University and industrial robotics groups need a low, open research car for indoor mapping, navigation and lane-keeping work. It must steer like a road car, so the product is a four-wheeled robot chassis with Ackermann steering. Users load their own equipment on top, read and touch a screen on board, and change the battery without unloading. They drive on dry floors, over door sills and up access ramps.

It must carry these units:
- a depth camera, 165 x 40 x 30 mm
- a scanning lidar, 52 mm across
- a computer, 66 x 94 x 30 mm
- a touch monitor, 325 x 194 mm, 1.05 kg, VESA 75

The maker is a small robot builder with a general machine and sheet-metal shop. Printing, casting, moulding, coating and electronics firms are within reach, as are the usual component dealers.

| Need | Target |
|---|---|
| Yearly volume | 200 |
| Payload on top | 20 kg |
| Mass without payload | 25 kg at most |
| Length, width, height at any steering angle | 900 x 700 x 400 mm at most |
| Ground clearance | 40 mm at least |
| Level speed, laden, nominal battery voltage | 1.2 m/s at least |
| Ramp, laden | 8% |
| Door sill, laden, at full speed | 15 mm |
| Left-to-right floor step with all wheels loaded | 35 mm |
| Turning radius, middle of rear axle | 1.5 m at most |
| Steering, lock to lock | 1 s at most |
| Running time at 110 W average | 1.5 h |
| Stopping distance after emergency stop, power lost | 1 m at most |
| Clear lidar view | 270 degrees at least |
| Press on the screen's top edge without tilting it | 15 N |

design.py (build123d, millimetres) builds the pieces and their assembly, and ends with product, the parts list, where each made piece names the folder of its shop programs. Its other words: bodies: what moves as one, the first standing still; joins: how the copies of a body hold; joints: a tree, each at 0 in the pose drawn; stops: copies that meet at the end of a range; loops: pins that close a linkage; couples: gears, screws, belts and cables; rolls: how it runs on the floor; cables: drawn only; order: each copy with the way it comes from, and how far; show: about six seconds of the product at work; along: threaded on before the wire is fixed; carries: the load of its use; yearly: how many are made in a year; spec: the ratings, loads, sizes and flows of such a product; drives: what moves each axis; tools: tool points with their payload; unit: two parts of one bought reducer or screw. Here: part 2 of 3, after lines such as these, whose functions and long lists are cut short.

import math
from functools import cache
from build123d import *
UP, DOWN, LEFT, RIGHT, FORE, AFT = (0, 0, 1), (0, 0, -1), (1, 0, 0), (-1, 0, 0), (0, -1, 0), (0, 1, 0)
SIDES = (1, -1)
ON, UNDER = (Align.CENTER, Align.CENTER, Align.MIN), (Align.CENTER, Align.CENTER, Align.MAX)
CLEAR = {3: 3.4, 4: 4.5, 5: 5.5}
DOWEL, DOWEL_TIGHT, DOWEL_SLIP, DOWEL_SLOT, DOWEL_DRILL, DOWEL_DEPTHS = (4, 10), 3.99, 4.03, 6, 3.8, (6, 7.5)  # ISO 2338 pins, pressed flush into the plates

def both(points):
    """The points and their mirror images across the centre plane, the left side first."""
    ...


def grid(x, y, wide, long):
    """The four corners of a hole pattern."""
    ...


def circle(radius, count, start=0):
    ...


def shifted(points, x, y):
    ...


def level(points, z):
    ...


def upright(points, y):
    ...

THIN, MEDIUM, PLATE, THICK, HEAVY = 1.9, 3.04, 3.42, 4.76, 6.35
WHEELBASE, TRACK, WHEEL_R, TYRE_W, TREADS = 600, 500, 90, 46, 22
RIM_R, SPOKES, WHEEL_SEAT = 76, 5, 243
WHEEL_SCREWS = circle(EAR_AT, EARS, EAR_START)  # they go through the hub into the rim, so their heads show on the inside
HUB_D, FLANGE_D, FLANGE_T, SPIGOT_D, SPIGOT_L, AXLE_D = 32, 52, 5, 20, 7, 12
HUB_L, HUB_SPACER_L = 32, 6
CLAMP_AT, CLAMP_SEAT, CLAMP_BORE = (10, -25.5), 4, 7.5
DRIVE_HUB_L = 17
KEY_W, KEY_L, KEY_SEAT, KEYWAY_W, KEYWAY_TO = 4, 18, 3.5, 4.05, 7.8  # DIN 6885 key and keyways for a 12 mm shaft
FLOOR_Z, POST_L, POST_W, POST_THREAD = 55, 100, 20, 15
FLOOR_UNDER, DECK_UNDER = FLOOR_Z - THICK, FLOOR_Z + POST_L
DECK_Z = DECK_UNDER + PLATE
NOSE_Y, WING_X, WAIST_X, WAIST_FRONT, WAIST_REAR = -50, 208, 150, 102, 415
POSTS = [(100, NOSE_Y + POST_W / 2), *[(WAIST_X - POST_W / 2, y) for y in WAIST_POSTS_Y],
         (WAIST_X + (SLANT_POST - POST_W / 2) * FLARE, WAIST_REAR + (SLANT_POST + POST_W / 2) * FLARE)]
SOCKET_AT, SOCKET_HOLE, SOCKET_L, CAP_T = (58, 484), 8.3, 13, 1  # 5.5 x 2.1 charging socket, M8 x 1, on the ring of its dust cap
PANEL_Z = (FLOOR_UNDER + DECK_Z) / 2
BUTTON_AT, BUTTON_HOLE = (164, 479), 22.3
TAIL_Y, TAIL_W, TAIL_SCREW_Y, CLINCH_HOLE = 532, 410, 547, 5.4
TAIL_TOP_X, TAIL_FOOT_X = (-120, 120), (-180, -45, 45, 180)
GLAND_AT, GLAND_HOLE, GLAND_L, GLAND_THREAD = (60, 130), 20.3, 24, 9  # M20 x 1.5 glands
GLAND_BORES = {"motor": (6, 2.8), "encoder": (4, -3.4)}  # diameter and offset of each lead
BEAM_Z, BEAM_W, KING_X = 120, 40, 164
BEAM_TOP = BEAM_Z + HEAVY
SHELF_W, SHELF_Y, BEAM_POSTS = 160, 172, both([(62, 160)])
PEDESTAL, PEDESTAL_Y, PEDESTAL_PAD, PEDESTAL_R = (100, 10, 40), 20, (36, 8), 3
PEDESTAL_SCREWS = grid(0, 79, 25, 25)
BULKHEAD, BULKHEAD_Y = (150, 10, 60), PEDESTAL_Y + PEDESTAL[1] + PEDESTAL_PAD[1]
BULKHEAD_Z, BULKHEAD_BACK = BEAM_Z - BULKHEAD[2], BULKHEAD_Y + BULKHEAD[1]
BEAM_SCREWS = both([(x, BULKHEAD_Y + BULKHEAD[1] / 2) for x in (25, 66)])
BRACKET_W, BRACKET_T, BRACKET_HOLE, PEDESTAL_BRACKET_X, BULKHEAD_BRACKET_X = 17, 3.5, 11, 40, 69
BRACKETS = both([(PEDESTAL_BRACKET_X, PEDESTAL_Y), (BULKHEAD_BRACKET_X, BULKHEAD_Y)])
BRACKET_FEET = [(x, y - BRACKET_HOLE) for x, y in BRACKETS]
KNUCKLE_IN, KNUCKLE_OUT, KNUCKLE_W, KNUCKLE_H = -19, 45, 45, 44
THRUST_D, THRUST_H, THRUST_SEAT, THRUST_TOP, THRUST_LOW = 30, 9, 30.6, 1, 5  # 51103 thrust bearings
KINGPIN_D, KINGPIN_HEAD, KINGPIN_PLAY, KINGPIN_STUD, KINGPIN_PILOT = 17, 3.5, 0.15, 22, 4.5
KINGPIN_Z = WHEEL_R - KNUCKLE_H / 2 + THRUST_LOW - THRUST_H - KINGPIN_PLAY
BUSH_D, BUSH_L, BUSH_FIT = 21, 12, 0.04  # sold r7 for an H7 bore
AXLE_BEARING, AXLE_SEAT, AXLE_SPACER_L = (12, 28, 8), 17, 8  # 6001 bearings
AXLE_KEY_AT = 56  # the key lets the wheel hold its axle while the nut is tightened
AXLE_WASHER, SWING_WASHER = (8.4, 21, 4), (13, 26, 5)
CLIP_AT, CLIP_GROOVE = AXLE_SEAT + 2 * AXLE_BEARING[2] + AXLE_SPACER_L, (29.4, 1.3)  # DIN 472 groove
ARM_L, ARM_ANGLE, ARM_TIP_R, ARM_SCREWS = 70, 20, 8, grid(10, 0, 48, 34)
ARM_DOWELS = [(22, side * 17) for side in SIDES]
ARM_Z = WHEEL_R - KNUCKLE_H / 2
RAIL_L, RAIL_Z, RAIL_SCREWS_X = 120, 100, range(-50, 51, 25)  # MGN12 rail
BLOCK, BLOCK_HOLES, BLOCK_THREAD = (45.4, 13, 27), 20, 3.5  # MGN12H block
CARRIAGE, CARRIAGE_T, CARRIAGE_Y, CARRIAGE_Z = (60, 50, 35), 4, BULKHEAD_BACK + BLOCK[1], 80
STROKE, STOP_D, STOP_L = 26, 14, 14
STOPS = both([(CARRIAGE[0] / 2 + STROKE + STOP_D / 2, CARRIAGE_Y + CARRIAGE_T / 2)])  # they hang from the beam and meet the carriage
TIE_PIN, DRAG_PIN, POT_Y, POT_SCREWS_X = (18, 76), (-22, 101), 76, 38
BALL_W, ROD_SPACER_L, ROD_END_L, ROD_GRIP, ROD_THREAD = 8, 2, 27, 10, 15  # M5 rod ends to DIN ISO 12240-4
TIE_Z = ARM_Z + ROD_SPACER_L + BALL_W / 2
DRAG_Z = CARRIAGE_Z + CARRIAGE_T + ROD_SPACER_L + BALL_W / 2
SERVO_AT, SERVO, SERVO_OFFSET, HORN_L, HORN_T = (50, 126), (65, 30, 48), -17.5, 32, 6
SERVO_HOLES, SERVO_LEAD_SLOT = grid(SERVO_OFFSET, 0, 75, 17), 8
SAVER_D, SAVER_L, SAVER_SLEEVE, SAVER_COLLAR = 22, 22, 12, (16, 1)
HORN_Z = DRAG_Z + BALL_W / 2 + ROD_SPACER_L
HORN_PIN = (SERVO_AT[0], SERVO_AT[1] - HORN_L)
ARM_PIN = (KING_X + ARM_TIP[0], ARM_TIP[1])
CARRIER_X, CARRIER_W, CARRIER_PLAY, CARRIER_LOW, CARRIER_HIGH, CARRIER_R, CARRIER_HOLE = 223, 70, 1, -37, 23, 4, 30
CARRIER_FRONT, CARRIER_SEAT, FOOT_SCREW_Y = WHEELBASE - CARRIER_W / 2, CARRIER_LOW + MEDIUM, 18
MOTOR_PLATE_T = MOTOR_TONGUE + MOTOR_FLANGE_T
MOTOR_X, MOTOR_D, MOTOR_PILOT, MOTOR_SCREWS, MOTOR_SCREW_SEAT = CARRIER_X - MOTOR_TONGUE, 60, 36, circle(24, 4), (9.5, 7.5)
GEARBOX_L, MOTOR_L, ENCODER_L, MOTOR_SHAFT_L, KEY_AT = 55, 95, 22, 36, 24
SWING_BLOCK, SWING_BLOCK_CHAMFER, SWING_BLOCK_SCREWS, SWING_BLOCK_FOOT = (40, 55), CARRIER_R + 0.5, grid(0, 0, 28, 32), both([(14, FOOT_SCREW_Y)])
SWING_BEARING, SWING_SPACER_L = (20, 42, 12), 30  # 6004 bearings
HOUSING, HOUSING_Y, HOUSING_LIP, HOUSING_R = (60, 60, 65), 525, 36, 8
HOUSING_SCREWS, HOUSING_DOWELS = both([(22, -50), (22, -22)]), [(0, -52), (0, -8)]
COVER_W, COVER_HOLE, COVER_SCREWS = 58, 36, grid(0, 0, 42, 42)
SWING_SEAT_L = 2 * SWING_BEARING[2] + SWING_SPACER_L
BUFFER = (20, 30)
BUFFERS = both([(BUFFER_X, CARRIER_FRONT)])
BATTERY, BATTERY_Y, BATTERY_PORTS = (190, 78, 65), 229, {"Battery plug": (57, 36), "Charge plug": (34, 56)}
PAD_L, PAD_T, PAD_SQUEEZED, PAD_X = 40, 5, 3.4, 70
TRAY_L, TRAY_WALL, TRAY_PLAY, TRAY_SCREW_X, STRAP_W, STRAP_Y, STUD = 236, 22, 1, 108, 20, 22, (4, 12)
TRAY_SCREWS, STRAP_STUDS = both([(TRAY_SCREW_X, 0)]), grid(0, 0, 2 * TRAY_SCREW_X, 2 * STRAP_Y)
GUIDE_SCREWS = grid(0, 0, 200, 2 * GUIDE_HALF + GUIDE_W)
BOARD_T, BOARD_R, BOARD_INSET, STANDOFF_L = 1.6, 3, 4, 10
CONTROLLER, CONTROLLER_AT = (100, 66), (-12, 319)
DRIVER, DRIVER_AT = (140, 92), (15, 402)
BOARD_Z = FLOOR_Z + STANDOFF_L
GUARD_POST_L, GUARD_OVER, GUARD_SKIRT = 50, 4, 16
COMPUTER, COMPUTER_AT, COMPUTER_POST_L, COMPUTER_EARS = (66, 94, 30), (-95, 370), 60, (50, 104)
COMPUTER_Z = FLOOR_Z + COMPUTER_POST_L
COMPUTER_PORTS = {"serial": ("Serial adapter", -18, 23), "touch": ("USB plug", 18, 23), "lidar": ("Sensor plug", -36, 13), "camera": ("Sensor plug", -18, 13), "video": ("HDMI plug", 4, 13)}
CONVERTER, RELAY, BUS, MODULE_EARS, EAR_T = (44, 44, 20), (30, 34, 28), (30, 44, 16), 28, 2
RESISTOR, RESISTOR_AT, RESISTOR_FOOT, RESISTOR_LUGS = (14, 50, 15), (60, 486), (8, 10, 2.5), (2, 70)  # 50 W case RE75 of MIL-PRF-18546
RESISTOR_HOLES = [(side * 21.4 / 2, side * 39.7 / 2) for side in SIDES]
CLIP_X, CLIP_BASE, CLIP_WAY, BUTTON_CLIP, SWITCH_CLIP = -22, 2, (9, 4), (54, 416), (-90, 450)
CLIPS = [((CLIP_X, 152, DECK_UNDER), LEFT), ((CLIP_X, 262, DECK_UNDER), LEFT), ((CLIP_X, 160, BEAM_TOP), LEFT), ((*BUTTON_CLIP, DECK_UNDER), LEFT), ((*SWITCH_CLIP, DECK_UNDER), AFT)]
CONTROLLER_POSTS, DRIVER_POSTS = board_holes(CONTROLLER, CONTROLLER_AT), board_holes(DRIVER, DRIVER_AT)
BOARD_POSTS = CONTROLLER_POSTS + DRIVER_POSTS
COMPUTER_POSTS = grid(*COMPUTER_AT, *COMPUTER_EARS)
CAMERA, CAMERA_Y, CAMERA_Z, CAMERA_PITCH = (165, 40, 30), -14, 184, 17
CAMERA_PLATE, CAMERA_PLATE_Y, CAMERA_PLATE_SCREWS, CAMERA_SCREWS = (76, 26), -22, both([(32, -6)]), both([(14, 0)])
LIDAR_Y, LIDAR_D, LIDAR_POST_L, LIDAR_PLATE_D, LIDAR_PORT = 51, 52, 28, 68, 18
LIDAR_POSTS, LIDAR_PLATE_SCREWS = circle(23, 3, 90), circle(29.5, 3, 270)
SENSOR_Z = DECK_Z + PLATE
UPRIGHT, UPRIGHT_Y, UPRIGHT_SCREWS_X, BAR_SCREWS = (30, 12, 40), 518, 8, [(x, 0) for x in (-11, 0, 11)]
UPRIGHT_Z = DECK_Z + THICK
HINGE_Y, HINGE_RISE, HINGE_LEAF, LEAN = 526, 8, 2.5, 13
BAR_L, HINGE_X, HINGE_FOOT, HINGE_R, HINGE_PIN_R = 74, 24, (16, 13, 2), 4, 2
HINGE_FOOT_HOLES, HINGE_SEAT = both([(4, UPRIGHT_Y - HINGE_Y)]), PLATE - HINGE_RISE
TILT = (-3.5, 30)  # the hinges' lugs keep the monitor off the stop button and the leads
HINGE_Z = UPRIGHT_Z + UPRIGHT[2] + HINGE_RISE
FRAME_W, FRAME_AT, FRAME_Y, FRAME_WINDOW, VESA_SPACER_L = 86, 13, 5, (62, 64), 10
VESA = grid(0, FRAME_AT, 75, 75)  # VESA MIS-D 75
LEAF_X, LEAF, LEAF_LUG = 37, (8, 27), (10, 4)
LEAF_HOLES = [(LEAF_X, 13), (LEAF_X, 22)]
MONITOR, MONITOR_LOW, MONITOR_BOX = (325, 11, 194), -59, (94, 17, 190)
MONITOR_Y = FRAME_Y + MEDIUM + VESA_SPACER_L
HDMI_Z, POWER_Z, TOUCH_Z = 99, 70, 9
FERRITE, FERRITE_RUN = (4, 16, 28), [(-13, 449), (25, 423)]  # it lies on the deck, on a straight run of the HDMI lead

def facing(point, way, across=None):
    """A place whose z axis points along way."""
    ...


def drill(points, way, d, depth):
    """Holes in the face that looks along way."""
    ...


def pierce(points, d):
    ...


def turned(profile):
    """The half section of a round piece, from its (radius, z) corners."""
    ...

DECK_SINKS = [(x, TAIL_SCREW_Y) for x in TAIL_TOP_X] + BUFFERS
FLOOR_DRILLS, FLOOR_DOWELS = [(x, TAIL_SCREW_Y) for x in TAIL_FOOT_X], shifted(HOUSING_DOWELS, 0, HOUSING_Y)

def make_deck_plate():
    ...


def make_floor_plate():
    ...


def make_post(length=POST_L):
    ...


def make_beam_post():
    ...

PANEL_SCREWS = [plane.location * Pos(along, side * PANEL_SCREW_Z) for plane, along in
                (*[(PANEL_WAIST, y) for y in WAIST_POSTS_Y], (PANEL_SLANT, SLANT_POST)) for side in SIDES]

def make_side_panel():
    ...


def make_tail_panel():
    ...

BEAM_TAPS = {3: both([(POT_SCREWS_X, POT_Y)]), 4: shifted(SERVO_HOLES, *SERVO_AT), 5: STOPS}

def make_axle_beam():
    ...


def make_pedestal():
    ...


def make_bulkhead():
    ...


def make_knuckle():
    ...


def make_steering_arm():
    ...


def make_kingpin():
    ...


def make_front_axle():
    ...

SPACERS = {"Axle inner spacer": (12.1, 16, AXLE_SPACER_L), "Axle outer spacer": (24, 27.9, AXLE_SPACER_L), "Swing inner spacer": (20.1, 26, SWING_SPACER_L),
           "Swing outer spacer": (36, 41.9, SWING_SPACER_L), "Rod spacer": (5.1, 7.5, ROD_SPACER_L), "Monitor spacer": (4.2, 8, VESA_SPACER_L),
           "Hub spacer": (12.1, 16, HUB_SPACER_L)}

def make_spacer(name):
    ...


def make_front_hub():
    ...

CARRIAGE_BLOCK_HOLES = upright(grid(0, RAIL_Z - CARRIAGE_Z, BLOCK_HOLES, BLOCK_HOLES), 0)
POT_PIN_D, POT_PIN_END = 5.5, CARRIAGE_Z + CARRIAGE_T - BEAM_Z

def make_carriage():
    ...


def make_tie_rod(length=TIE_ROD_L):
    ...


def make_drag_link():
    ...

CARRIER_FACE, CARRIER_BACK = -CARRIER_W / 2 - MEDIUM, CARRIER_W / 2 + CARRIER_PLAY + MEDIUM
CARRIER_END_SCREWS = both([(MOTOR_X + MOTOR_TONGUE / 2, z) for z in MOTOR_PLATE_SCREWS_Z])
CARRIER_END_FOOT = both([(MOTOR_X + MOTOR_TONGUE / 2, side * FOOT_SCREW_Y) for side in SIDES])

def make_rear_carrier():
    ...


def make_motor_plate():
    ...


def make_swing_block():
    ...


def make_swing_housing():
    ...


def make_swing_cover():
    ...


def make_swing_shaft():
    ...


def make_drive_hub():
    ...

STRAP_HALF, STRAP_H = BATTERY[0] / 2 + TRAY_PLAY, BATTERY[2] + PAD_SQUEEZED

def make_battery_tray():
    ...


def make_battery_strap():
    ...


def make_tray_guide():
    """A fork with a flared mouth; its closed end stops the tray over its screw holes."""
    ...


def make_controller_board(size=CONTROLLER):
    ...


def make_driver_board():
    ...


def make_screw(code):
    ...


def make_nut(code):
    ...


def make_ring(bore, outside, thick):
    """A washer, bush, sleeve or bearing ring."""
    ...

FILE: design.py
def make_clinch_nut():
    with BuildPart() as nut:
        Cylinder(3.95, 2, align=ON)
        Cylinder(CLINCH_HOLE / 2, 0.9, align=UNDER)
        Hole(2)
    return nut.part


def make_pin(d, length, tips):
    """A dowel pin or clinch stud, chamfered at its upper end or at both."""
    with BuildPart() as pin:
        Cylinder(d / 2, length, align=ON)
        chamfer(pin.edges().filter_by(GeomType.CIRCLE).sort_by(Axis.Z)[-tips:], 0.4)
    return pin.part


def make_slot_nut():
    """Its sprung ball presses on the slot's floor, so it stays where it is set."""
    with BuildPart() as nut:
        with BuildSketch(Plane.XZ):
            half = [(3.2, -5.2), (5, -3.4), (5, -1.8), (2.95, -1.8), (2.95, -0.4)]
            Polygon(*half, *[(-x, z) for x, z in reversed(half)], align=None)
        extrude(amount=5, both=True)
        with Locations((0, 3.5, -4.93)):
            Sphere(1.2)
        Hole(2)
    return nut.part


def make_standoff(length, stud_down=True):
    """An M3 hexagon standoff, with its stud below or above."""
    with BuildPart() as standoff:
        with BuildSketch():
            RegularPolygon(2.5, 6, major_radius=False)
        extrude(amount=length)
        with Locations((0, 0, 0 if stud_down else length)):
            Cylinder(1.5, 5, align=UNDER if stud_down else ON)
        drill([(0, 0, length if stud_down else 0)], UP if stud_down else DOWN, 3, 7)
    return standoff.part


def make_angle_bracket():
    with BuildPart() as bracket:
        with BuildSketch(Plane.XZ):
            with Locations((0, 15.5)):
                Circle(BRACKET_W / 2)
            Rectangle(BRACKET_W, 15.5, align=(Align.CENTER, Align.MIN))
        extrude(amount=BRACKET_T)
        Box(BRACKET_W, 19, BRACKET_T, align=(Align.CENTER, Align.MAX, Align.MIN))
        for side in SIDES:
            with BuildSketch(Plane.YZ.offset(side * BRACKET_W / 2)):
                Polygon((-BRACKET_T, 15), (-17, BRACKET_T), (-BRACKET_T, BRACKET_T), align=None)
            extrude(amount=-side * 1.8)
        drill([(0, 0, BRACKET_HOLE)], AFT, CLEAR[4], BRACKET_T)
        drill([(0, -BRACKET_HOLE, 0)], DOWN, CLEAR[4], BRACKET_T)
    return bracket.part


def make_thrust_race():
    """The housing washer with the caged balls; the shaft washer lies on top."""
    with BuildPart() as race:
        revolve(turned([(9, 0), (15, 0), (15, 2.8), (14.5, 2.8), (14.5, 6.2), (8.6, 6.2), (8.6, 2.8), (9, 2.8)]), Axis.Z)
    return race.part


def make_circlip():
    with BuildPart() as clip:
        with BuildSketch():
            Circle(CLIP_GROOVE[0] / 2)
            pierce([(0.4, 0)], 24.6)
            with Locations((14, 0)):
                Rectangle(6, 7, mode=Mode.SUBTRACT)
            with Locations((11, 5.6), (11, -5.6)):
                Circle(2.2)
                Circle(0.9, mode=Mode.SUBTRACT)
        extrude(amount=1.2)
    return clip.part


def make_buffer():
    with BuildPart() as buffer:
        Cylinder(BUFFER[0] / 2, BUFFER[1], align=UNDER)
        drill([(0, 0, 0)], UP, 4, 8)
    return buffer.part


def make_grommet(hole):
    r, wall = hole / 2, PLATE
    with BuildPart() as grommet:
        revolve(turned([(r - 2, -1.5), (r + 2, -1.5), (r + 2, 0), (r, 0), (r, wall), (r + 0.8, wall), (r, wall + 1.5), (r - 2, wall + 1.5)]), Axis.Z)
    return grommet.part


def make_gland():
    with BuildPart() as gland:
        revolve(turned([(0, -GLAND_THREAD), (10, -GLAND_THREAD), (10, GLAND_L - 4), (7.5, GLAND_L), (0, GLAND_L)]), Axis.Z)
        for start, high in ((0, 5), (9, 10)):
            with BuildSketch(Plane.XY.offset(start)):
                RegularPolygon(12, 6, major_radius=False)
            extrude(amount=high)
        for d, offset in GLAND_BORES.values():
            drill([(offset, 0, GLAND_L)], UP, d, GLAND_L + GLAND_THREAD)
    return gland.part


def make_cable_clip():
    wide, high = CLIP_WAY
    with BuildPart() as clip:
        Box(wide + 10, 16, CLIP_BASE, align=ON)
        Box(wide + 3, 8, CLIP_BASE + high + 1.5, align=ON)
        with Locations((0, 0, CLIP_BASE)):
            Box(wide, 8, high, align=ON, mode=Mode.SUBTRACT)
    return clip.part


# ---------------------------------------------------------------- bought: wheels

def make_tyre():
    half = TYRE_W / 2
    with BuildPart() as tyre:
        with BuildSketch(Plane.XZ) as section:
            Polygon((RIM_R, -half + 1), (RIM_R + 4, -half), (WHEEL_R, -half), (WHEEL_R, half), (RIM_R + 4, half), (RIM_R, half - 1), align=None)
            fillet(section.vertices().group_by(Axis.X)[-1], 3.5)
            with Locations(*[(WHEEL_R, z) for z in (-19, -5.6, 0, 5.6, 19)]):
                Rectangle(3.6, 1.4, mode=Mode.SUBTRACT)
        revolve(axis=Axis.Z)
        with BuildSketch(Plane.YZ.offset(WHEEL_R - 2.6), mode=Mode.PRIVATE) as tread:
            with BuildLine():
                Line((9, 5.2), (9, 6.9))
                ThreePointArc((9, 6.9), (-1, 10.5), (-8.5, 19))
                Line((-8.5, 19), (-11.5, 19))
                ThreePointArc((-11.5, 19), (-3, 9), (9, 5.2))
            make_face()
            with Locations((5, 15.5)):
                Rectangle(2.2, 8, rotation=30)
            mirror(about=Plane.XZ)
        grooves = extrude(tread.sketch, 4, dir=LEFT, mode=Mode.PRIVATE)
        with PolarLocations(0, TREADS):
            add(grooves, mode=Mode.SUBTRACT)
    return tyre.part


RIM_IN, RIM_FACE, RIM_CUP = TRACK / 2 - TYRE_W / 2 + 1 - WHEEL_SEAT, TRACK / 2 + TYRE_W / 2 - 1 - WHEEL_SEAT, 34


def make_rim():
    with BuildPart() as rim:
        revolve(turned([(SPIGOT_D / 2, 0), (27, 0), (29, 17), (RIM_R - 4, 17), (RIM_R - 3, RIM_IN), (RIM_R, RIM_IN), (RIM_R, RIM_FACE),
                        (RIM_CUP / 2, RIM_FACE), (RIM_CUP / 2, SPIGOT_L - 1), (SPIGOT_D / 2, SPIGOT_L - 1)]), Axis.Z)
        with BuildSketch(mode=Mode.PRIVATE) as petal:
            with BuildLine():
                ThreePointArc((41, 18.5), (24, 0), (41, -18.5))
                ThreePointArc((41, -18.5), (55, -18.8), (69, -16.5))
                ThreePointArc((69, -16.5), (71, 0), (69, 16.5))
                ThreePointArc((69, 16.5), (55, 18.8), (41, 18.5))
            make_face()
        with BuildSketch(mode=Mode.PRIVATE) as fork:
            with BuildLine():
                Polyline((67, 23.5), (45, 0), (67, -23.5))
                ThreePointArc((67, -23.5), (71, 0), (67, 23.5))
            make_face()
        with BuildSketch():
            with PolarLocations(0, SPOKES, 180 / SPOKES):
                add(petal.sketch)
            with PolarLocations(0, SPOKES):
                add(fork.sketch)
        extrude(amount=RIM_FACE, mode=Mode.SUBTRACT)
        with BuildSketch(Plane.XY.offset(RIM_FACE)), PolarLocations(30, SPOKES):
            SlotOverall(17, 2.5)
        extrude(amount=-3, mode=Mode.SUBTRACT)
        drill(level(WHEEL_SCREWS, 0), DOWN, 4, 10)
    return rim.part


def make_wheel_cap():
    with BuildPart() as cap:
        revolve(turned([(0, -2.5), (RIM_CUP / 2 - 2, -2.5), (RIM_CUP / 2 - 2, -8), (RIM_CUP / 2 + 0.03, -8), (RIM_CUP / 2 + 0.03, -1), (RIM_CUP / 2 - 1, -0.5), (0, -0.5)]), Axis.Z)
    return cap.part


# ---------------------------------------------------------------- bought: gearmotor, from its mounting face

MOTOR_END = -GEARBOX_L - MOTOR_L


def make_gearbox():
    r = MOTOR_D / 2
    with BuildPart() as box:
        revolve(turned([(4.05, -GEARBOX_L), (r, -GEARBOX_L), (r, -1), (r - 1, 0), (MOTOR_PILOT / 2 - 0.02, 0), (MOTOR_PILOT / 2 - 0.02, 3), (7.53, 3),
                        (7.53, -20), (25, -20), (25, -51), (4.05, -51)]), Axis.Z)
        drill(level(MOTOR_SCREWS, 0), UP, 5, 10)
    return box.part


def make_gearbox_output():
    shoulder = WHEEL_SEAT - DRIVE_HUB_L - MOTOR_X
    with BuildPart() as output:
        revolve(turned([(0, -28), (23, -28), (23, -20.1), (7.5, -20.1), (7.5, 3.1), (8.5, 3.1), (8.5, shoulder), (AXLE_D / 2, shoulder),
                        (AXLE_D / 2, MOTOR_SHAFT_L - 0.5), (AXLE_D / 2 - 0.5, MOTOR_SHAFT_L), (0, MOTOR_SHAFT_L)]), Axis.Z)
        with Locations(*level(circle(15, 3), -28)):
            Cylinder(9.5, 20, align=UNDER)
        with BuildSketch(Plane.YZ.offset(KEY_SEAT)), Locations((0, KEY_AT)):
            SlotOverall(KEY_L, KEY_W, rotation=90)
        extrude(amount=3, mode=Mode.SUBTRACT)
        drill([(0, 0, MOTOR_SHAFT_L)], UP, 5, 12)
    return output.part


def make_key():
    with BuildPart() as key:
        with BuildSketch(Plane.YZ):
            SlotOverall(KEY_L, KEY_W, rotation=90)
        extrude(amount=KEY_W)
    return key.part


def make_motor_stator():
    r = MOTOR_D / 2
    with BuildPart() as stator:
        revolve(turned([(4.03, 0), (r, 0), (r, 2 - MOTOR_L), (r - 2, -MOTOR_L), (4.03, -MOTOR_L), (4.03, 8 - MOTOR_L), (r - 2.5, 8 - MOTOR_L), (r - 2.5, -66),
                        (20.5, -66), (20.5, -14), (r - 2.5, -14), (r - 2.5, -7), (4.03, -7)]), Axis.Z)
    return stator.part


def make_motor_rotor():
    """Sun pinion, armature, commutator and encoder disc on one shaft."""
    with BuildPart() as rotor:
        revolve(turned([(0, 26), (5.4, 26), (5.4, 5), (4, 5), (4, -7.1), (7, -7.1), (7, -10), (17, -10), (20, -15), (20, -65), (17, -70), (10, -70), (10, 8.1 - MOTOR_L),
                        (4, 8.1 - MOTOR_L), (4, -MOTOR_L - 8), (14, -MOTOR_L - 8), (14, -MOTOR_L - 11), (0, -MOTOR_L - 11)]), Axis.Z)
    return rotor.part


def make_encoder():
    """The cap with the sensor board inside its end."""
    with BuildPart() as cap:
        revolve(turned([(21, 0), (23, 0), (23, 2 - ENCODER_L), (21, -ENCODER_L), (0, -ENCODER_L), (0, 2 - ENCODER_L), (19, 2 - ENCODER_L), (19, -14), (0, -14),
                        (0, -12.4), (21, -12.4)]), Axis.Z)
    return cap.part


# ---------------------------------------------------------------- bought: steering units

def spline():
    """The servo's 18-tooth, 8 mm output spline."""
    with BuildSketch() as teeth:
        Polygon(*[p for pair in zip(circle(4, 18), circle(3.5, 18, 10)) for p in pair], align=None)
    return teeth.sketch


def make_servo():
    with BuildPart() as case:
        with BuildSketch(Plane.XY.offset(-15)), Locations((SERVO_OFFSET, 0)):
            RectangleRounded(*SERVO[:2], 2)
        extrude(amount=SERVO[2])
        with BuildSketch():
            with Locations((SERVO_OFFSET, 0)):
                RectangleRounded(83, SERVO[1], 2)
            pierce(SERVO_HOLES, CLEAR[4])
        extrude(amount=-4)
        with Locations((0, 0, -15)):
            Cylinder(8, 2, align=UNDER)
        drill([(0, 0, -17)], DOWN, 8.06, 16)
        drill([(0, 0, -11)], DOWN, 22, 4.2)
    return case.part


def make_servo_output():
    with BuildPart() as output:
        revolve(turned([(0, -1.1), (4, -1.1), (4, -6.9), (10.5, -6.9), (10.5, -10.9), (4, -10.9), (4, -18), (0, -18)]), Axis.Z)
        extrude(Pos(0, 0, -18) * spline(), 5, dir=DOWN)
        drill([(0, 0, -23)], DOWN, 3, 9)
    return output.part


def make_saver_hub():
    """The splined sleeve with its collar, sliding cam ring, stack of disc springs and setting nut."""
    r, sleeve, collar, seat = SAVER_D / 2, SAVER_SLEEVE / 2, SAVER_COLLAR[0] / 2, HORN_T - SAVER_COLLAR[1]
    springs = [(r - k % 2 * 3, -5 - k) for k in range(13)]
    with BuildPart() as hub:
        revolve(turned([(1.6, HORN_T), (collar, HORN_T), (collar, seat), (sleeve, seat), (sleeve, -0.03), (r, -0.03), *springs,
                        (collar, -18), (collar, -SAVER_L), (3.75, -SAVER_L), (3.75, 0), (1.6, 0)]), Axis.Z)
        extrude(Pos(0, 0, 1) * spline(), HORN_T, dir=UP, mode=Mode.SUBTRACT)
    return hub.part


def make_saver_arm():
    with BuildPart() as arm:
        with BuildSketch():
            Circle(SAVER_D / 2)
            with Locations((0, -HORN_L / 2)):
                SlotCenterToCenter(HORN_L, 11, rotation=90)
            pierce([(0, 0)], SAVER_SLEEVE + 0.06)
            pierce([(0, -HORN_L)], 5)
        extrude(amount=HORN_T)
        drill([(0, 0, HORN_T)], UP, SAVER_COLLAR[0] + 0.2, SAVER_COLLAR[1] + 0.03)
    return arm.part


def rail_section(grow=0):
    with BuildSketch(Plane.YZ) as section:
        with Locations((4, 0)):
            Rectangle(8 + 2 * grow, 12 + 2 * grow)
        with Locations((5.5, 6 + grow), (5.5, -6 - grow)):
            Rectangle(2 - 2 * grow, 2, mode=Mode.SUBTRACT)
    return section.sketch


def make_rail():
    with BuildPart() as rail:
        extrude(rail_section(), RAIL_L / 2, both=True)
        drill([(x, 8, 0) for x in RAIL_SCREWS_X], AFT, 3.5, 8)
        drill([(x, 8, 0) for x in RAIL_SCREWS_X], AFT, 6, 4.5)
    return rail.part


def make_rail_block():
    with BuildPart() as block:
        with Locations((0, BLOCK[1], 0)):
            Box(BLOCK[0], 10, BLOCK[2], align=(Align.CENTER, Align.MAX, Align.CENTER))
        extrude(rail_section(0.03), RAIL_L / 2, both=True, mode=Mode.SUBTRACT)
        drill(upright(grid(0, 0, BLOCK_HOLES, BLOCK_HOLES), BLOCK[1]), AFT, 3, BLOCK_THREAD)
    return block.part


def make_potentiometer():
    with BuildPart() as pot:
        Box(84, 10, 8, align=UNDER)
        with Locations((0, 0, -1.7)):
            Box(68, 7.6, 4.6, align=UNDER, mode=Mode.SUBTRACT)
            Box(64, POT_PIN_D + 0.6, 7, align=UNDER, mode=Mode.SUBTRACT)
        drill(both([(POT_SCREWS_X, 0, 0)]), UP, 3, 7)
    return pot.part


def make_potentiometer_wiper():
    with BuildPart() as wiper:
        with Locations((0, 0, -2)):
            Box(10, 7, 4, align=UNDER)
            Cylinder(POT_PIN_D / 2, -POT_PIN_END - 2, align=UNDER)
        drill([(0, 0, POT_PIN_END)], DOWN, 3, 8)
    return wiper.part


def make_rod_end():
    with BuildPart() as end:
        Cylinder(9, 6)
        with Locations(facing((8, 0, 0), LEFT)):
            Cone(3, 4.5, 4, align=ON)
        with Locations(facing((12, 0, 0), LEFT)):
            Cylinder(4.5, ROD_END_L - 16, align=ON)
        with BuildSketch(Plane.YZ.offset(ROD_END_L)):
            RegularPolygon(4.6, 6, major_radius=False)
        extrude(amount=-4)
        Sphere(5.58, mode=Mode.SUBTRACT)
        drill([(ROD_END_L, 0, 0)], LEFT, 5, 14)
    return end.part


def make_rod_end_ball():
    with BuildPart() as ball:
        Sphere(5.55)
        Cylinder(6, BALL_W, mode=Mode.INTERSECT)
        Hole(2.52)
    return ball.part


# ---------------------------------------------------------------- bought: sensors, monitor, electrics

def make_camera():
    wide, deep, high = CAMERA
    foot, face = SENSOR_Z - CAMERA_Z, (Rot(-CAMERA_PITCH, 0, 0) * Plane.XZ).offset(deep / 2)
    lenses = [(-38, 0), (13, 0), (37, 0)]
    with BuildPart() as camera:
        with BuildSketch(face):
            SlotOverall(wide, high)
        extrude(amount=-deep)
        fillet(camera.edges().filter_by(face), 2)
        with BuildSketch(face):
            SlotOverall(wide - 7, high - 7)
        extrude(amount=-1, mode=Mode.SUBTRACT)
        for points, d, depth in ((lenses, 14, 3), (lenses, 6, 6), ([(-25, 5), (-25, -6)], 3.5, 4), (both([(61, 0)]), 1.5, 4)):
            with BuildSketch(face), Locations(*points):
                Circle(d / 2)
            extrude(amount=-depth, mode=Mode.SUBTRACT)
        with Locations(face), Locations(*both([(wide / 2, y, -deep / 2) for y in (-3, 3)])):
            Box(3, 1.5, deep - 10, mode=Mode.SUBTRACT)
        with BuildSketch(Plane.XY.offset(foot)), Locations((0, CAMERA_PLATE_Y - CAMERA_Y)):
            RectangleRounded(48, 22, 3)
        extrude(amount=14)
        with Locations((0, CAMERA_PLATE_Y - CAMERA_Y, foot)):
            Box(20, CAMERA_PLATE[1], 4, align=ON, mode=Mode.SUBTRACT)
        drill(level(shifted(CAMERA_SCREWS, 0, CAMERA_PLATE_Y - CAMERA_Y), foot), DOWN, 3, 7)
    return camera.part


def make_lidar():
    r = LIDAR_D / 2
    with BuildPart() as lidar:
        revolve(turned([(0, 0), (r - 0.5, 0), (r, 0.5), (r, 23), (r - 1.5, 24.5), (r - 3, 24.5), (r - 3, 23), (17, 23), (17, 35), (16, 36), (0, 36)]), Axis.Z)
        drill([(0, -17, 29)], FORE, 9, 1)
        drill(level(circle(20, 3, 90), 23), UP, 3.5, 1)
        drill(level(LIDAR_POSTS, 0), DOWN, 3, 7)
    return lidar.part


def make_hinge_base():
    """A friction hinge's foot and barrel."""
    with BuildPart() as base:
        Cylinder(HINGE_R, HINGE_FOOT[0], rotation=(0, 90, 0))
        with Locations((0, 0, HINGE_SEAT)):
            Box(*HINGE_FOOT, align=(Align.CENTER, Align.MAX, Align.MIN))
        Cylinder(HINGE_PIN_R + 0.03, HINGE_FOOT[0], rotation=(0, 90, 0), mode=Mode.SUBTRACT)
        drill(level(HINGE_FOOT_HOLES, HINGE_SEAT), DOWN, CLEAR[3], HINGE_FOOT[2])
    return base.part


def make_hinge_leaf(side):
    """The pin with its leaf, whose lug lands on the hinge bar."""
    with BuildPart() as leaf:
        with Locations(facing((side * (HINGE_X - HINGE_FOOT[0] / 2), 0, 0), (side, 0, 0))):
            Cylinder(HINGE_PIN_R, LEAF_X - HINGE_X + HINGE_FOOT[0] / 2, align=ON)
        with Locations((side * LEAF_X, 0, 0)):
            Cylinder(HINGE_R, LEAF[0], rotation=(0, 90, 0))
            with Locations((0, FRAME_Y, 0)):
                Box(LEAF[0], HINGE_LEAF, LEAF[1], align=(Align.CENTER, Align.MAX, Align.MIN))
            with Locations(Rot(-LEAN - TILT[1], 0, 0) * Pos(0, -LEAF_LUG[0], HINGE_SEAT)):
                Box(LEAF[0], LEAF_LUG[0] - 1, LEAF_LUG[1], align=(Align.CENTER, Align.MIN, Align.MIN))
        drill([(side * x, FRAME_Y, z) for x, z in LEAF_HOLES], AFT, CLEAR[3], HINGE_LEAF)
    return leaf.part


PLUGS = {"HDMI plug": ((11, 20, 26), (4.4, 14, 8)), "Monitor power plug": ((9, 10, 12), (5.5, 5.5, 8)), "Touch plug": ((6.5, 11, 20), (2.5, 8.3, 7)),
         "USB plug": ((8, 15, 20), (4.5, 12, 9)), "Battery plug": ((8, 16, 14), (6.5, 13.5, 7)), "Charge plug": ((5.2, 10, 10), (4, 8.5, 5))}  # grip and shell of each plug
PLUGS |= {"Sensor plug": PLUGS["USB plug"], "Serial adapter": PLUGS["USB plug"], "Computer power plug": PLUGS["Touch plug"]}
PLUG_TAIL, PLUG_GRIP = 6, 0.04
MONITOR_PORTS = {"HDMI plug": HDMI_Z, "Monitor power plug": POWER_Z, "Touch plug": TOUCH_Z}


def monitor_port(name):
    return facing((-MONITOR_BOX[0] / 2, MONITOR_BOX[1] / 2, MONITOR_PORTS[name]), RIGHT, AFT)


def computer_port(name):
    _, y, z = COMPUTER_PORTS[name]
    return facing((COMPUTER[0] / 2, y, z), LEFT, UP)


COMPUTER_INLET = facing((0, -COMPUTER[1] / 2, 13), FORE, UP)


def battery_port(name):
    return facing(upright([BATTERY_PORTS[name]], BATTERY[1] / 2)[0], AFT, UP)


def sockets(places, plug):
    """The room for a plug's shell, whose contacts grip it."""
    wide, high, deep = PLUGS[plug][1]
    with Locations(*places):
        Box(wide - PLUG_GRIP, high - PLUG_GRIP, deep, align=UNDER, mode=Mode.SUBTRACT)


def make_plug(name, tail=PLUG_TAIL, angled=False):
    grip, shell = PLUGS[name]
    with BuildPart() as plug:
        with BuildSketch():
            RectangleRounded(*grip[:2], grip[0] / 3)
        extrude(amount=grip[2])
        Box(*shell, align=UNDER)
        if tail:
            with Locations(facing((0, grip[1] / 2, grip[2] / 2), AFT) if angled else (0, 0, grip[2])):
                Cone(grip[0] / 2 - 0.5, 2.4, tail, align=ON)
    return plug.part


def make_ferrite():
    bore, outside, length = FERRITE
    with BuildPart() as core:
        Cylinder(outside / 2, length)
        chamfer(core.edges().filter_by(GeomType.CIRCLE), 2.5)
        Hole(bore / 2)
    return core.part


def make_monitor():
    wide, thick, high = MONITOR
    top, back = MONITOR_LOW + high, MONITOR_BOX[1]
    with BuildPart() as monitor:
        with Locations((0, back, top)):
            Box(*MONITOR, align=(Align.CENTER, Align.MIN, Align.MAX))
            Box(*MONITOR_BOX, align=(Align.CENTER, Align.MAX, Align.MAX))
        with Locations((0, back + thick, top - 8)):
            Box(wide - 16, 2, high - 23, align=UNDER, mode=Mode.SUBTRACT)  # screen
        with Locations(*[facing(p, FORE) for p in upright(grid(-17, 90, 44, 60), 0)]):
            Cone(3, 1.8, 1.6, align=ON)
        drill(both([(39, back / 2, top), (149, back + thick / 2, top)]), UP, 4.5, 0.6)  # sunk case screws
        drill(upright(VESA, 0), FORE, 4, 9)
        for name in MONITOR_PORTS:
            sockets([monitor_port(name)], name)
    return monitor.part


BUTTON_L = 38


def make_button_body():
    with BuildPart() as body:
        revolve(turned([(0, -BUTTON_L), (10, -BUTTON_L), (10, -16), (11, -16), (11, 0), (14.5, 0), (14.5, 5), (13.5, 6), (0, 6)]), Axis.Z)
    return body.part


def make_stop_mushroom():
    with BuildPart() as head:
        revolve(turned([(0, 6), (14.5, 6), (14.5, 20), (19.5, 22), (19.5, 25), (17, 27.5), (12, 28), (11, 27.4), (0, 27.4)]), Axis.Z)
    return head.part


def make_switch_cap():
    with BuildPart() as cap:
        revolve(turned([(0, 6), (9, 6), (9, 16), (18, 17), (19.5, 18.5), (19.5, 20), (16, 22.5), (0, 23.5)]), Axis.Z)
    return cap.part


def make_panel_nut(size, flats, high=3):
    with BuildPart() as nut:
        with BuildSketch():
            RegularPolygon(flats / 2, 6, major_radius=False)
            pierce([(0, 0)], size)
        extrude(amount=high)
    return nut.part


def make_charge_socket():
    with BuildPart() as socket:
        revolve(turned([(0, -SOCKET_L), (3.25, -SOCKET_L), (3.25, -8), (4, -8), (4, 0), (5, 0), (5, 2), (2.9, 2), (2.9, -9), (1, -9), (1, 1), (0, 1)]), Axis.Z)
    return socket.part


def make_socket_cap():
    """A ring under the socket's flange, a tether, and the plug at its end, standing open."""
    with BuildPart() as cap:
        with BuildSketch():
            Circle(7)
            pierce([(0, 0)], 8)
        extrude(amount=CAP_T)
        with BuildSketch(Plane.XZ):
            with BuildLine():
                Polyline((6, CAP_T), (6, 0), (7, 0))
                RadiusArc((7, 0), (13, 6), -6)
                Polyline((13, 6), (13, 16), (13 - CAP_T, 16), (13 - CAP_T, 6))
                RadiusArc((13 - CAP_T, 6), (7, CAP_T), 6 - CAP_T)
                Line((7, CAP_T), (6, CAP_T))
            make_face()
        extrude(amount=1.5, both=True)
        with Locations(facing((13, 0, 19), RIGHT)):
            Cylinder(4.5, 2, align=ON)
            Cylinder(2.9, 6, align=ON)
    return cap.part


def make_battery():
    with BuildPart() as pack:
        Box(*BATTERY, align=ON)
        fillet(pack.edges(), 3)
        for name in BATTERY_PORTS:
            sockets([battery_port(name)], name)
    return pack.part


def make_pad():
    with BuildPart() as pad:
        Box(PAD_L, STRAP_W, PAD_T, align=UNDER)
    return pad.part


def make_module(wide, long, high, fins=0):
    """A potted unit on a foot with two screw ears."""
    with BuildPart() as module:
        with BuildSketch():
            RectangleRounded(min(wide, 24), 2 * MODULE_EARS + 10, 4)
            pierce([(0, side * MODULE_EARS) for side in SIDES], CLEAR[4])
        extrude(amount=EAR_T)
        Box(wide, long, high, align=ON)
        if fins:
            with Locations((0, 0, high)), GridLocations(wide / (fins + 1), 0, fins, 1):
                Box(2.5, long, 4, align=UNDER, mode=Mode.SUBTRACT)
    return module.part


def make_resistor():
    """An aluminium case with two feet at opposite corners and a sleeved solder lug at each end."""
    with BuildPart() as resistor:
        Box(*RESISTOR, align=ON)
        with Locations(*RESISTOR_HOLES):
            Box(*RESISTOR_FOOT, align=ON)
        with Locations(facing((0, 0, RESISTOR[2] / 2), AFT)):
            Cylinder(RESISTOR_LUGS[0] / 2, RESISTOR_LUGS[1])
        drill(level(RESISTOR_HOLES, 0), DOWN, 3.2, RESISTOR_FOOT[2])
    return resistor.part


def make_computer():
    with BuildPart() as computer:
        with BuildSketch():
            RectangleRounded(COMPUTER[0], COMPUTER_EARS[1] + 8, 4)
            pierce(grid(0, 0, *COMPUTER_EARS), CLEAR[3])
        extrude(amount=EAR_T)
        Box(*COMPUTER, align=ON)
        with Locations((0, 0, COMPUTER[2])), GridLocations(0, 8, 1, 10):
            Box(COMPUTER[0] - 24, 4, 3, align=UNDER, mode=Mode.SUBTRACT)
        for name, (plug, _, _) in COMPUTER_PORTS.items():
            sockets([computer_port(name)], plug)
        sockets([COMPUTER_INLET], "Computer power plug")
    return computer.part


# ---------------------------------------------------------------- places

def outboard(side, x, y):
    """On a wheel's axis, z pointing outward and x upward."""
    return facing((side * x, y, WHEEL_R), (side, 0, 0), UP)


def knuckle_at(side):
    return Pos(side * KING_X, 0, WHEEL_R) * Rot(0, 0, 90 - side * 90)


def turned_over(side):
    return Rot(0, 90 - side * 90, 0)


def swing_at(y):
    return facing((0, y, WHEEL_R), AFT, LEFT)


def towards(a, b, z):
    return Pos(*a, z) * Rot(0, 0, math.degrees(math.atan2(b[1] - a[1], b[0] - a[0])))


WHEELS = [outboard(side, WHEEL_SEAT, y) for y in (0, WHEELBASE) for side in SIDES]
FRONT_WHEELS, REAR_WHEELS = WHEELS[:2], WHEELS[2:]
AXLES = [outboard(side, KING_X + AXLE_SEAT, 0) for side in SIDES]
MOTORS = [outboard(side, MOTOR_X, WHEELBASE) for side in SIDES]
PANELS = [Pos(side * WAIST_X, WAIST_REAR, PANEL_Z) * turned_over(side) for side in SIDES]
LINKS = [*zip(both([TIE_PIN]), both([ARM_PIN]), (TIE_Z, TIE_Z)), (DRAG_PIN, HORN_PIN, DRAG_Z)]
ROD_ENDS = [towards(p, q, z) for a, b, z in LINKS for p, q in ((a, b), (b, a))]
THRUSTS = [knuckle_at(side) * place for side in SIDES for place in (Pos(0, 0, KNUCKLE_H / 2 - THRUST_TOP), facing((0, 0, THRUST_LOW - KNUCKLE_H / 2), DOWN))]
BAR, TILTED = Pos(0, UPRIGHT_Y, UPRIGHT_Z + UPRIGHT[2]), Pos(0, HINGE_Y, HINGE_Z) * Rot(LEAN, 0, 0)
SCREEN = TILTED * Pos(0, MONITOR_Y, 0)
BUTTONS = level(both([BUTTON_AT]), DECK_Z)
TRAY, CASE = Pos(0, BATTERY_Y, FLOOR_Z), Pos(*COMPUTER_AT, COMPUTER_Z)
FLIP = Rot(180, 0, 0)

# ---------------------------------------------------------------- pieces

SILVER, BLACK, ZINC = "aluminium", "black paint", "zinc steel"
MADE = {
    "aluminium 6061-T6": {"Deck plate": SILVER, "Floor plate": SILVER, "Axle beam": SILVER, "Pedestal": SILVER, "Bulkhead": SILVER, "Knuckle": SILVER,
                          "Steering arm": SILVER, "Front hub": SILVER, "Carriage": SILVER, "Motor plate": SILVER, "Swing block": SILVER, "Swing housing": SILVER,
                          "Swing cover": SILVER, "Camera plate": BLACK, "Lidar plate": BLACK, "Stand base": SILVER, "Stand upright": SILVER, "Monitor frame": SILVER,
                          "Tray guide": SILVER, "Hinge bar": SILVER, **{name: SILVER for name in SPACERS if name != "Rod spacer"}},
    "aluminium 6063-T6": {"Post": SILVER, "Beam post": SILVER},
    "aluminium 5052-H32": {"Side panel": SILVER, "Tail panel": SILVER, "Rear carrier": BLACK, "Battery tray": SILVER, "Battery strap": SILVER, "Driver guard": BLACK},
    "steel C45": {"Kingpin": ZINC, "Front axle": ZINC, "Swing shaft": ZINC, "Drive hub": ZINC, "Rod spacer": ZINC},
    "stainless steel 304": {"Tie rod": "stainless steel", "Drag link": "stainless steel"},
    "FR4": {"Controller board": "green", "Driver board": "green"},
}
SCREWS = {
    "Deck screw": "ISO4762 M5x16", "Floor screw": "ISO4762 M5x16", "Beam screw": "ISO4762 M5x16", "Beam post screw": "ISO4762 M5x16", "Housing screw": "ISO4762 M5x16",
    "Panel screw": "ISO4762 M4x8", "Tail foot screw": "ISO7380 M4x10", "Deck flush screw": "ISO10642 M4x10", "Pedestal screw": "ISO4762 M3x25",
    "Bracket screw": "ISO7045 M4x12", "Bracket foot screw": "ISO7045 M4x8", "Arm screw, thread lock": "ISO7380 M4x12", "Clamp screw, thread lock": "ISO4762 M4x12",
    "Wheel screw, thread lock": "ISO4762 M4x12", "Rail screw": "ISO4762 M3x8", "Carriage screw, thread lock": "ISO4762 M3x8", "Stop screw, thread lock": "ISO4762 M5x20",
    "Potentiometer screw": "ISO4762 M3x12", "Wiper screw, thread lock": "ISO4762 M3x10", "Servo screw": "ISO7380 M4x10", "Horn screw, thread lock": "ISO4762 M3x8",
    "Link bolt": "ISO7380 M5x25", "Horn bolt, thread lock": "ISO4762 M5x16", "Motor screw, thread lock": "ISO4762 M5x12",
    "Motor plate screw, thread lock": "ISO7380 M4x10", "Swing block screw, thread lock": "ISO7380 M5x12", "Cover screw": "ISO7380 M4x10",
    "Hub end screw, thread lock": "ISO7380 M5x12", "Tray screw": "ISO7380 M4x10", "Guide screw": "ISO10642 M4x10", "Module screw, thread lock": "ISO4762 M4x6", "Board screw": "ISO4762 M3x6",
    "Sensor plate screw": "ISO4762 M3x8", "Camera screw": "ISO4762 M3x12", "Lidar screw": "ISO10642 M3x8", "Stand screw": "ISO7380 M4x16", "Resistor screw, thread lock": "ISO4762 M3x8",
    "Upright screw": "ISO10642 M4x12", "Hinge bar screw": "ISO4762 M3x10", "Hinge screw": "ISO7045 M3x12", "Leaf screw": "ISO7045 M3x6", "Monitor screw": "ISO7380 M4x20",
}

LOCK_NUTS = {"Kingpin nut": "ISO7040 M10", "Axle nut": "ISO7040 M8", "Swing nut": "ISO7040 M12", "Link nut": "ISO7040 M5", "Rod lock nut": "ISO4035 M5", "Stand nut": "ISO10511 M4",
             "Strap nut": "ISO10511 M4", "Hinge nut": "ISO10511 M3"}


def screws(name, points, way, place=Pos()):
    """Copies of a screw whose heads look along way."""
    return [place * facing(p, way) * make_screw(SCREWS[name]) for p in points]


def nuts(name, points, way, place=Pos()):
    return [place * facing(p, way) * make_nut(LOCK_NUTS[name]) for p in points]


def at(places, piece):
    """A copy of the piece at each place or point."""
    return [(p if isinstance(p, Location) else Pos(*p)) * piece for p in places]


def along(places, *offsets):
    """Places shifted along their own z axes."""
    return [p * Pos(0, 0, z) for p in places for z in offsets]


if __name__ == "__main__":
    washer = make_ring(5.3, 10, 1)
    converter = make_module(*CONVERTER, fins=7)
    axle_bearings = along(AXLES, 0, AXLE_BEARING[2] + AXLE_SPACER_L)
    swing_bearings = [swing_at(HOUSING_Y - SWING_SEAT_L), swing_at(HOUSING_Y - SWING_BEARING[2])]
    swing_ends = [swing_at(HOUSING_Y - SWING_SEAT_L) * FLIP, swing_at(CARRIER_FRONT + CARRIER_W)]
    rear, dowel = Pos(0, WHEELBASE, WHEEL_R), make_pin(*DOWEL, tips=2)
    assembly = Compound(children=[
        Pos(0, 0, FLOOR_UNDER) * make_floor_plate(),  # Floor plate-1
        Pos(0, 0, DECK_UNDER) * make_deck_plate(),  # Deck plate-1
        *at([Pos(x, y, FLOOR_Z) * Rot(0, 0, 45 if y > WAIST_REAR else 0) for x, y in both(POSTS)], make_post()),  # Post
        *at(level(both(POSTS), DECK_Z), washer),  # Deck washer
        *screws("Deck screw", level(both(POSTS), DECK_Z + 1), UP),  # Deck screw
        *screws("Floor screw", level(both(POSTS), FLOOR_UNDER), DOWN),  # Floor screw
        *at(PANELS, make_side_panel()),  # Side panel
        *at([panel * hole for panel in PANELS for hole in PANEL_SCREWS], make_slot_nut()),  # Slot nut
        *at([panel * hole * Pos(0, 0, THIN) for panel in PANELS for hole in PANEL_SCREWS], make_ring(4.3, 9, 0.8)),  # Panel washer
        *at([panel * hole * Pos(0, 0, THIN + 0.8) for panel in PANELS for hole in PANEL_SCREWS], make_screw(SCREWS["Panel screw"])),  # Panel screw
        Pos(0, TAIL_Y, FLOOR_Z) * make_tail_panel(),  # Tail panel-1
        *at([*[Pos(x, TAIL_SCREW_Y, FLOOR_Z + THIN) for x in TAIL_FOOT_X], *[Pos(x, TAIL_SCREW_Y, DECK_UNDER - THIN) * FLIP for x in TAIL_TOP_X]], make_clinch_nut()),  # Clinch nut
        *screws("Tail foot screw", [(x, TAIL_SCREW_Y, FLOOR_UNDER) for x in TAIL_FOOT_X], DOWN),  # Tail foot screw
        *screws("Deck flush screw", level(DECK_SINKS, DECK_Z), UP),  # Deck flush screw
        *at([facing((side * GLAND_AT[0], TAIL_Y, GLAND_AT[1]), FORE, (side, 0, 0)) for side in SIDES], make_gland()),  # Cable gland
        *at([facing(p, AFT, LEFT) for p in upright(both([GLAND_AT]), TAIL_Y + THIN)], make_panel_nut(20, 26, 6)),  # Gland nut
        *at([facing(p, DOWN if p[2] == DECK_UNDER else UP, across) for p, across in CLIPS], make_cable_clip()),  # Cable clip
        *at(level(BUFFERS, DECK_UNDER), make_buffer()),  # Swing buffer

        Pos(0, 0, BEAM_Z) * make_axle_beam(),  # Axle beam-1
        Pos(0, BULKHEAD_Y, BULKHEAD_Z) * make_bulkhead(),  # Bulkhead-1
        Pos(0, PEDESTAL_Y, FLOOR_Z) * make_pedestal(),  # Pedestal-1
        *at(level(BEAM_POSTS, FLOOR_Z), make_beam_post()),  # Beam post
        *screws("Beam screw", level(BEAM_SCREWS + BEAM_POSTS, BEAM_TOP), UP),  # Beam screw
        *screws("Beam post screw", level(BEAM_POSTS, FLOOR_UNDER), DOWN),  # Beam post screw
        *screws("Pedestal screw", upright(PEDESTAL_SCREWS, PEDESTAL_Y), FORE),  # Pedestal screw
        *at(level(BRACKETS, FLOOR_Z), make_angle_bracket()),  # Angle bracket
        *screws("Bracket screw", [(x, y - BRACKET_T, FLOOR_Z + BRACKET_HOLE) for x, y in BRACKETS], FORE),  # Bracket screw
        *screws("Bracket foot screw", level(BRACKET_FEET, FLOOR_Z + BRACKET_T), UP),  # Bracket foot screw
        *at(both([(KING_X, 0, KINGPIN_Z)]), make_kingpin()),  # Kingpin
        *at(both([(KING_X, 0, BEAM_TOP)]), make_ring(10.5, 30, 2.5)),  # Kingpin washer
        *nuts("Kingpin nut", both([(KING_X, 0, BEAM_TOP + 2.5)]), UP),  # Kingpin nut
        *at(THRUSTS, make_thrust_race()),  # Thrust bearing race
        *at(along(THRUSTS, THRUST_H - 2.8), make_ring(KINGPIN_D, THRUST_D, 2.8)),  # Thrust bearing washer
        *at([knuckle_at(side) for side in SIDES], make_knuckle()),  # Knuckle
        *at(along(THRUSTS, -BUSH_L - 0.5), make_ring(KINGPIN_D + 0.03, BUSH_D + BUSH_FIT, BUSH_L)),  # Kingpin bush
        *at([Pos(side * KING_X, 0, ARM_Z - THICK / 2) * turned_over(side) * Pos(0, 0, -THICK / 2) for side in SIDES], make_steering_arm()),  # Steering arm
        *screws("Arm screw, thread lock", both(level(shifted(ARM_SCREWS, KING_X, 0), ARM_Z - THICK)), DOWN),  # Arm screw, thread lock
        *at(both(level(shifted(ARM_DOWELS, KING_X, 0), ARM_Z - THICK)), dowel),  # Dowel
        *at(AXLES, make_front_axle()),  # Front axle
        *at(axle_bearings, make_ring(AXLE_D, 17.1, AXLE_BEARING[2])),  # Axle bearing inner ring
        *at(axle_bearings, make_ring(17.16, *AXLE_BEARING[1:])),  # Axle bearing outer ring
        *at(along(AXLES, AXLE_BEARING[2]), make_spacer("Axle inner spacer")),  # Axle inner spacer
        *at(along(AXLES, AXLE_BEARING[2]), make_spacer("Axle outer spacer")),  # Axle outer spacer
        *at(along(AXLES, CLIP_AT - AXLE_SEAT + 0.05), make_circlip()),  # Circlip
        *at(along(FRONT_WHEELS, -HUB_L - HUB_SPACER_L), make_spacer("Hub spacer")),  # Hub spacer
        *at(FRONT_WHEELS, make_front_hub()),  # Front hub
        *[s for wheel in FRONT_WHEELS for s in screws("Clamp screw, thread lock", upright([CLAMP_AT], CLAMP_SEAT), AFT, wheel)],  # Clamp screw, thread lock
        *at(along(FRONT_WHEELS, SPIGOT_L), make_ring(*AXLE_WASHER)),  # Axle washer
        *at(along(FRONT_WHEELS, SPIGOT_L + AXLE_WASHER[2]), make_nut(LOCK_NUTS["Axle nut"])),  # Axle nut
        *at(WHEELS, make_rim()),  # Wheel rim
        *at([wheel * Pos(0, 0, TRACK / 2 - WHEEL_SEAT) * FLIP for wheel in WHEELS], make_tyre()),  # Tyre
        *at(along(WHEELS, RIM_FACE), make_wheel_cap()),  # Wheel cap
        *[s for wheel in WHEELS for s in screws("Wheel screw, thread lock", level(WHEEL_SCREWS, -FLANGE_T), DOWN, wheel)],  # Wheel screw, thread lock

        Pos(0, BULKHEAD_BACK, RAIL_Z) * make_rail(),  # Steering rail-1
        Pos(0, BULKHEAD_BACK, RAIL_Z) * make_rail_block(),  # Rail block-1
        *screws("Rail screw", [(x, BULKHEAD_BACK + 3.5, RAIL_Z) for x in RAIL_SCREWS_X], AFT),  # Rail screw
        *at(level(STOPS, BEAM_Z - STOP_L), make_ring(5.1, STOP_D, STOP_L)),  # Steering stop
        *screws("Stop screw, thread lock", level(STOPS, BEAM_Z - STOP_L), DOWN),  # Stop screw, thread lock
        Pos(0, CARRIAGE_Y, CARRIAGE_Z) * make_carriage(),  # Carriage-1
        *at([Pos(0, CARRIAGE_Y + CARRIAGE_T, CARRIAGE_Z) * facing(p, AFT) for p in CARRIAGE_BLOCK_HOLES], make_ring(3.2, 9, 1)),  # Carriage washer
        *screws("Carriage screw, thread lock", CARRIAGE_BLOCK_HOLES, AFT, Pos(0, CARRIAGE_Y + CARRIAGE_T + 1, CARRIAGE_Z)),  # Carriage screw, thread lock
        Pos(0, POT_Y, BEAM_Z) * make_potentiometer(),  # Steering potentiometer-1
        Pos(0, POT_Y, BEAM_Z) * make_potentiometer_wiper(),  # Potentiometer wiper-1
        *screws("Potentiometer screw", level(BEAM_TAPS[3], BEAM_TOP), UP),  # Potentiometer screw
        *screws("Wiper screw, thread lock", [(0, POT_Y, CARRIAGE_Z)], DOWN),  # Wiper screw, thread lock
        Pos(*SERVO_AT, BEAM_Z) * make_servo(),  # Steering servo-1
        Pos(*SERVO_AT, BEAM_Z) * make_servo_output(),  # Servo output-1
        *screws("Servo screw", level(BEAM_TAPS[4], BEAM_Z - 4), DOWN),  # Servo screw
        Pos(*SERVO_AT, HORN_Z) * make_saver_hub(),  # Servo saver hub-1
        Pos(*SERVO_AT, HORN_Z) * make_saver_arm(),  # Servo saver arm-1
        *screws("Horn screw, thread lock", [(*SERVO_AT, HORN_Z)], DOWN),  # Horn screw, thread lock
        *at(ROD_ENDS, make_rod_end()),  # Rod end
        *at(ROD_ENDS, make_rod_end_ball()),  # Rod end ball
        *at([end * Pos(0, 0, BALL_W / 2 if above else -BALL_W / 2 - ROD_SPACER_L) for end, above in zip(ROD_ENDS, (1, 0, 1, 0, 0, 1))], make_spacer("Rod spacer")),  # Rod spacer
        *[n for end in ROD_ENDS for n in nuts("Rod lock nut", [(ROD_END_L, 0, 0)], LEFT, end)],  # Rod lock nut
        *at([end * facing((ROD_END_L - ROD_GRIP, 0, 0), LEFT) for end in ROD_ENDS[0:4:2]], make_tie_rod()),  # Tie rod
        ROD_ENDS[4] * facing((ROD_END_L - ROD_GRIP, 0, 0), LEFT) * make_drag_link(),  # Drag link-1
        *screws("Link bolt", level(both([TIE_PIN]), CARRIAGE_Z + CARRIAGE_T) + [(*DRAG_PIN, DRAG_Z + BALL_W / 2)], UP),  # Link bolt
        *screws("Link bolt", level(both([ARM_PIN]), ARM_Z - THICK), DOWN),  # Link bolt
        *nuts("Link nut", level(both([TIE_PIN]), TIE_Z - BALL_W / 2) + [(*DRAG_PIN, CARRIAGE_Z)], DOWN),  # Link nut
        *nuts("Link nut", level(both([ARM_PIN]), TIE_Z + BALL_W / 2), UP),  # Link nut
        *screws("Horn bolt, thread lock", [(*HORN_PIN, DRAG_Z - BALL_W / 2)], DOWN),  # Horn bolt, thread lock

        Pos(0, HOUSING_Y, WHEEL_R) * make_swing_housing(),  # Swing housing-1
        *screws("Housing screw", level(shifted(HOUSING_SCREWS, 0, HOUSING_Y), FLOOR_UNDER), DOWN),  # Housing screw
        *at(level(FLOOR_DOWELS, FLOOR_UNDER), dowel),  # Dowel
        swing_at(HOUSING_Y) * make_swing_cover(),  # Swing cover-1
        *screws("Cover screw", level(COVER_SCREWS, PLATE), UP, swing_at(HOUSING_Y)),  # Cover screw
        swing_at(HOUSING_Y) * make_swing_shaft(),  # Swing shaft-1
        *at(swing_bearings, make_ring(SWING_BEARING[0], 27, SWING_BEARING[2])),  # Swing bearing inner ring
        *at(swing_bearings, make_ring(27.06, *SWING_BEARING[1:])),  # Swing bearing outer ring
        swing_bearings[0] * Pos(0, 0, SWING_BEARING[2]) * make_spacer("Swing inner spacer"),  # Swing inner spacer-1
        swing_bearings[0] * Pos(0, 0, SWING_BEARING[2]) * make_spacer("Swing outer spacer"),  # Swing outer spacer-1
        *at(swing_ends, make_ring(*SWING_WASHER)),  # Swing washer
        *at(along(swing_ends, SWING_WASHER[2]), make_nut(LOCK_NUTS["Swing nut"])),  # Swing nut
        rear * make_rear_carrier(),  # Rear carrier-1
        rear * make_swing_block(),  # Swing block-1
        *screws("Swing block screw, thread lock", upright(SWING_BLOCK_SCREWS, CARRIER_FACE), FORE, rear),  # Swing block screw, thread lock
        *screws("Swing block screw, thread lock", level(SWING_BLOCK_FOOT, CARRIER_LOW), DOWN, rear),  # Swing block screw, thread lock
        *at(MOTORS, make_motor_plate()),  # Motor plate
        *screws("Motor plate screw, thread lock", upright(CARRIER_END_SCREWS, CARRIER_FACE), FORE, rear),  # Motor plate screw, thread lock
        *screws("Motor plate screw, thread lock", level(CARRIER_END_FOOT, CARRIER_LOW), DOWN, rear),  # Motor plate screw, thread lock
        *[s for motor in MOTORS for s in screws("Motor screw, thread lock", level(MOTOR_SCREWS, MOTOR_PLATE_T - MOTOR_SCREW_SEAT[1]), UP, motor)],  # Motor screw, thread lock
        *at(MOTORS, make_gearbox()),  # Gearbox
        *at(MOTORS, make_gearbox_output()),  # Gearbox output
        *at(along(MOTORS, -GEARBOX_L), make_motor_stator()),  # Motor stator
        *at(along(MOTORS, -GEARBOX_L), make_motor_rotor()),  # Motor rotor
        *at(along(MOTORS, MOTOR_END), make_encoder()),  # Motor encoder
        *at([motor * Pos(KEY_SEAT, 0, KEY_AT) for motor in MOTORS] + [axle * Pos(-KEY_SEAT - KEY_W, 0, AXLE_KEY_AT) for axle in AXLES], make_key()),  # Hub key
        *at(REAR_WHEELS, make_drive_hub()),  # Drive hub
        *at(along(REAR_WHEELS, SPIGOT_L), make_ring(5.3, 18, 2)),  # Hub end washer
        *at(along(REAR_WHEELS, SPIGOT_L + 2), make_screw(SCREWS["Hub end screw, thread lock"])),  # Hub end screw, thread lock

        TRAY * make_tray_guide(),  # Tray guide-1
        *screws("Guide screw", level(GUIDE_SCREWS, THICK), UP, TRAY),  # Guide screw
        TRAY * make_battery_tray(),  # Battery tray-1
        *at([TRAY * Pos(*p, THIN) for p in TRAY_SCREWS], make_clinch_nut()),  # Clinch nut
        *screws("Tray screw", level(TRAY_SCREWS, -THICK), DOWN, TRAY),  # Tray screw
        *at([TRAY * Pos(*p) for p in STRAP_STUDS], make_pin(*STUD, tips=1)),  # Strap stud
        TRAY * Pos(0, 0, THIN) * make_battery(),  # Battery-1
        *at([TRAY * Pos(0, side * STRAP_Y, THIN) for side in SIDES], make_battery_strap()),  # Battery strap
        *at([TRAY * Pos(x, side * STRAP_Y, THIN + STRAP_H) for side in SIDES for x in (PAD_X, -PAD_X)], make_pad()),  # Battery pad
        *at([TRAY * Pos(*p, 2 * THIN) for p in STRAP_STUDS], make_ring(4.3, 9, 0.8)),  # Strap washer
        *nuts("Strap nut", level(STRAP_STUDS, 2 * THIN + 0.8), UP, TRAY),  # Strap nut
        TRAY * Pos(0, 0, THIN) * battery_port("Battery plug") * make_plug("Battery plug", 0),  # Battery plug-1
        TRAY * Pos(0, 0, THIN) * battery_port("Charge plug") * make_plug("Charge plug", 0),  # Charge plug-1
        *at(level(BOARD_POSTS, FLOOR_Z), make_standoff(STANDOFF_L)),  # Board standoff
        Pos(*CONTROLLER_AT, BOARD_Z) * make_controller_board(),  # Controller board-1
        Pos(*DRIVER_AT, BOARD_Z) * make_driver_board(),  # Driver board-1
        *at(level(COMPUTER_POSTS, FLOOR_Z), make_standoff(COMPUTER_POST_L)),  # Computer standoff
        *at(level(DRIVER_POSTS, BOARD_Z + BOARD_T), make_standoff(GUARD_POST_L)),  # Guard standoff
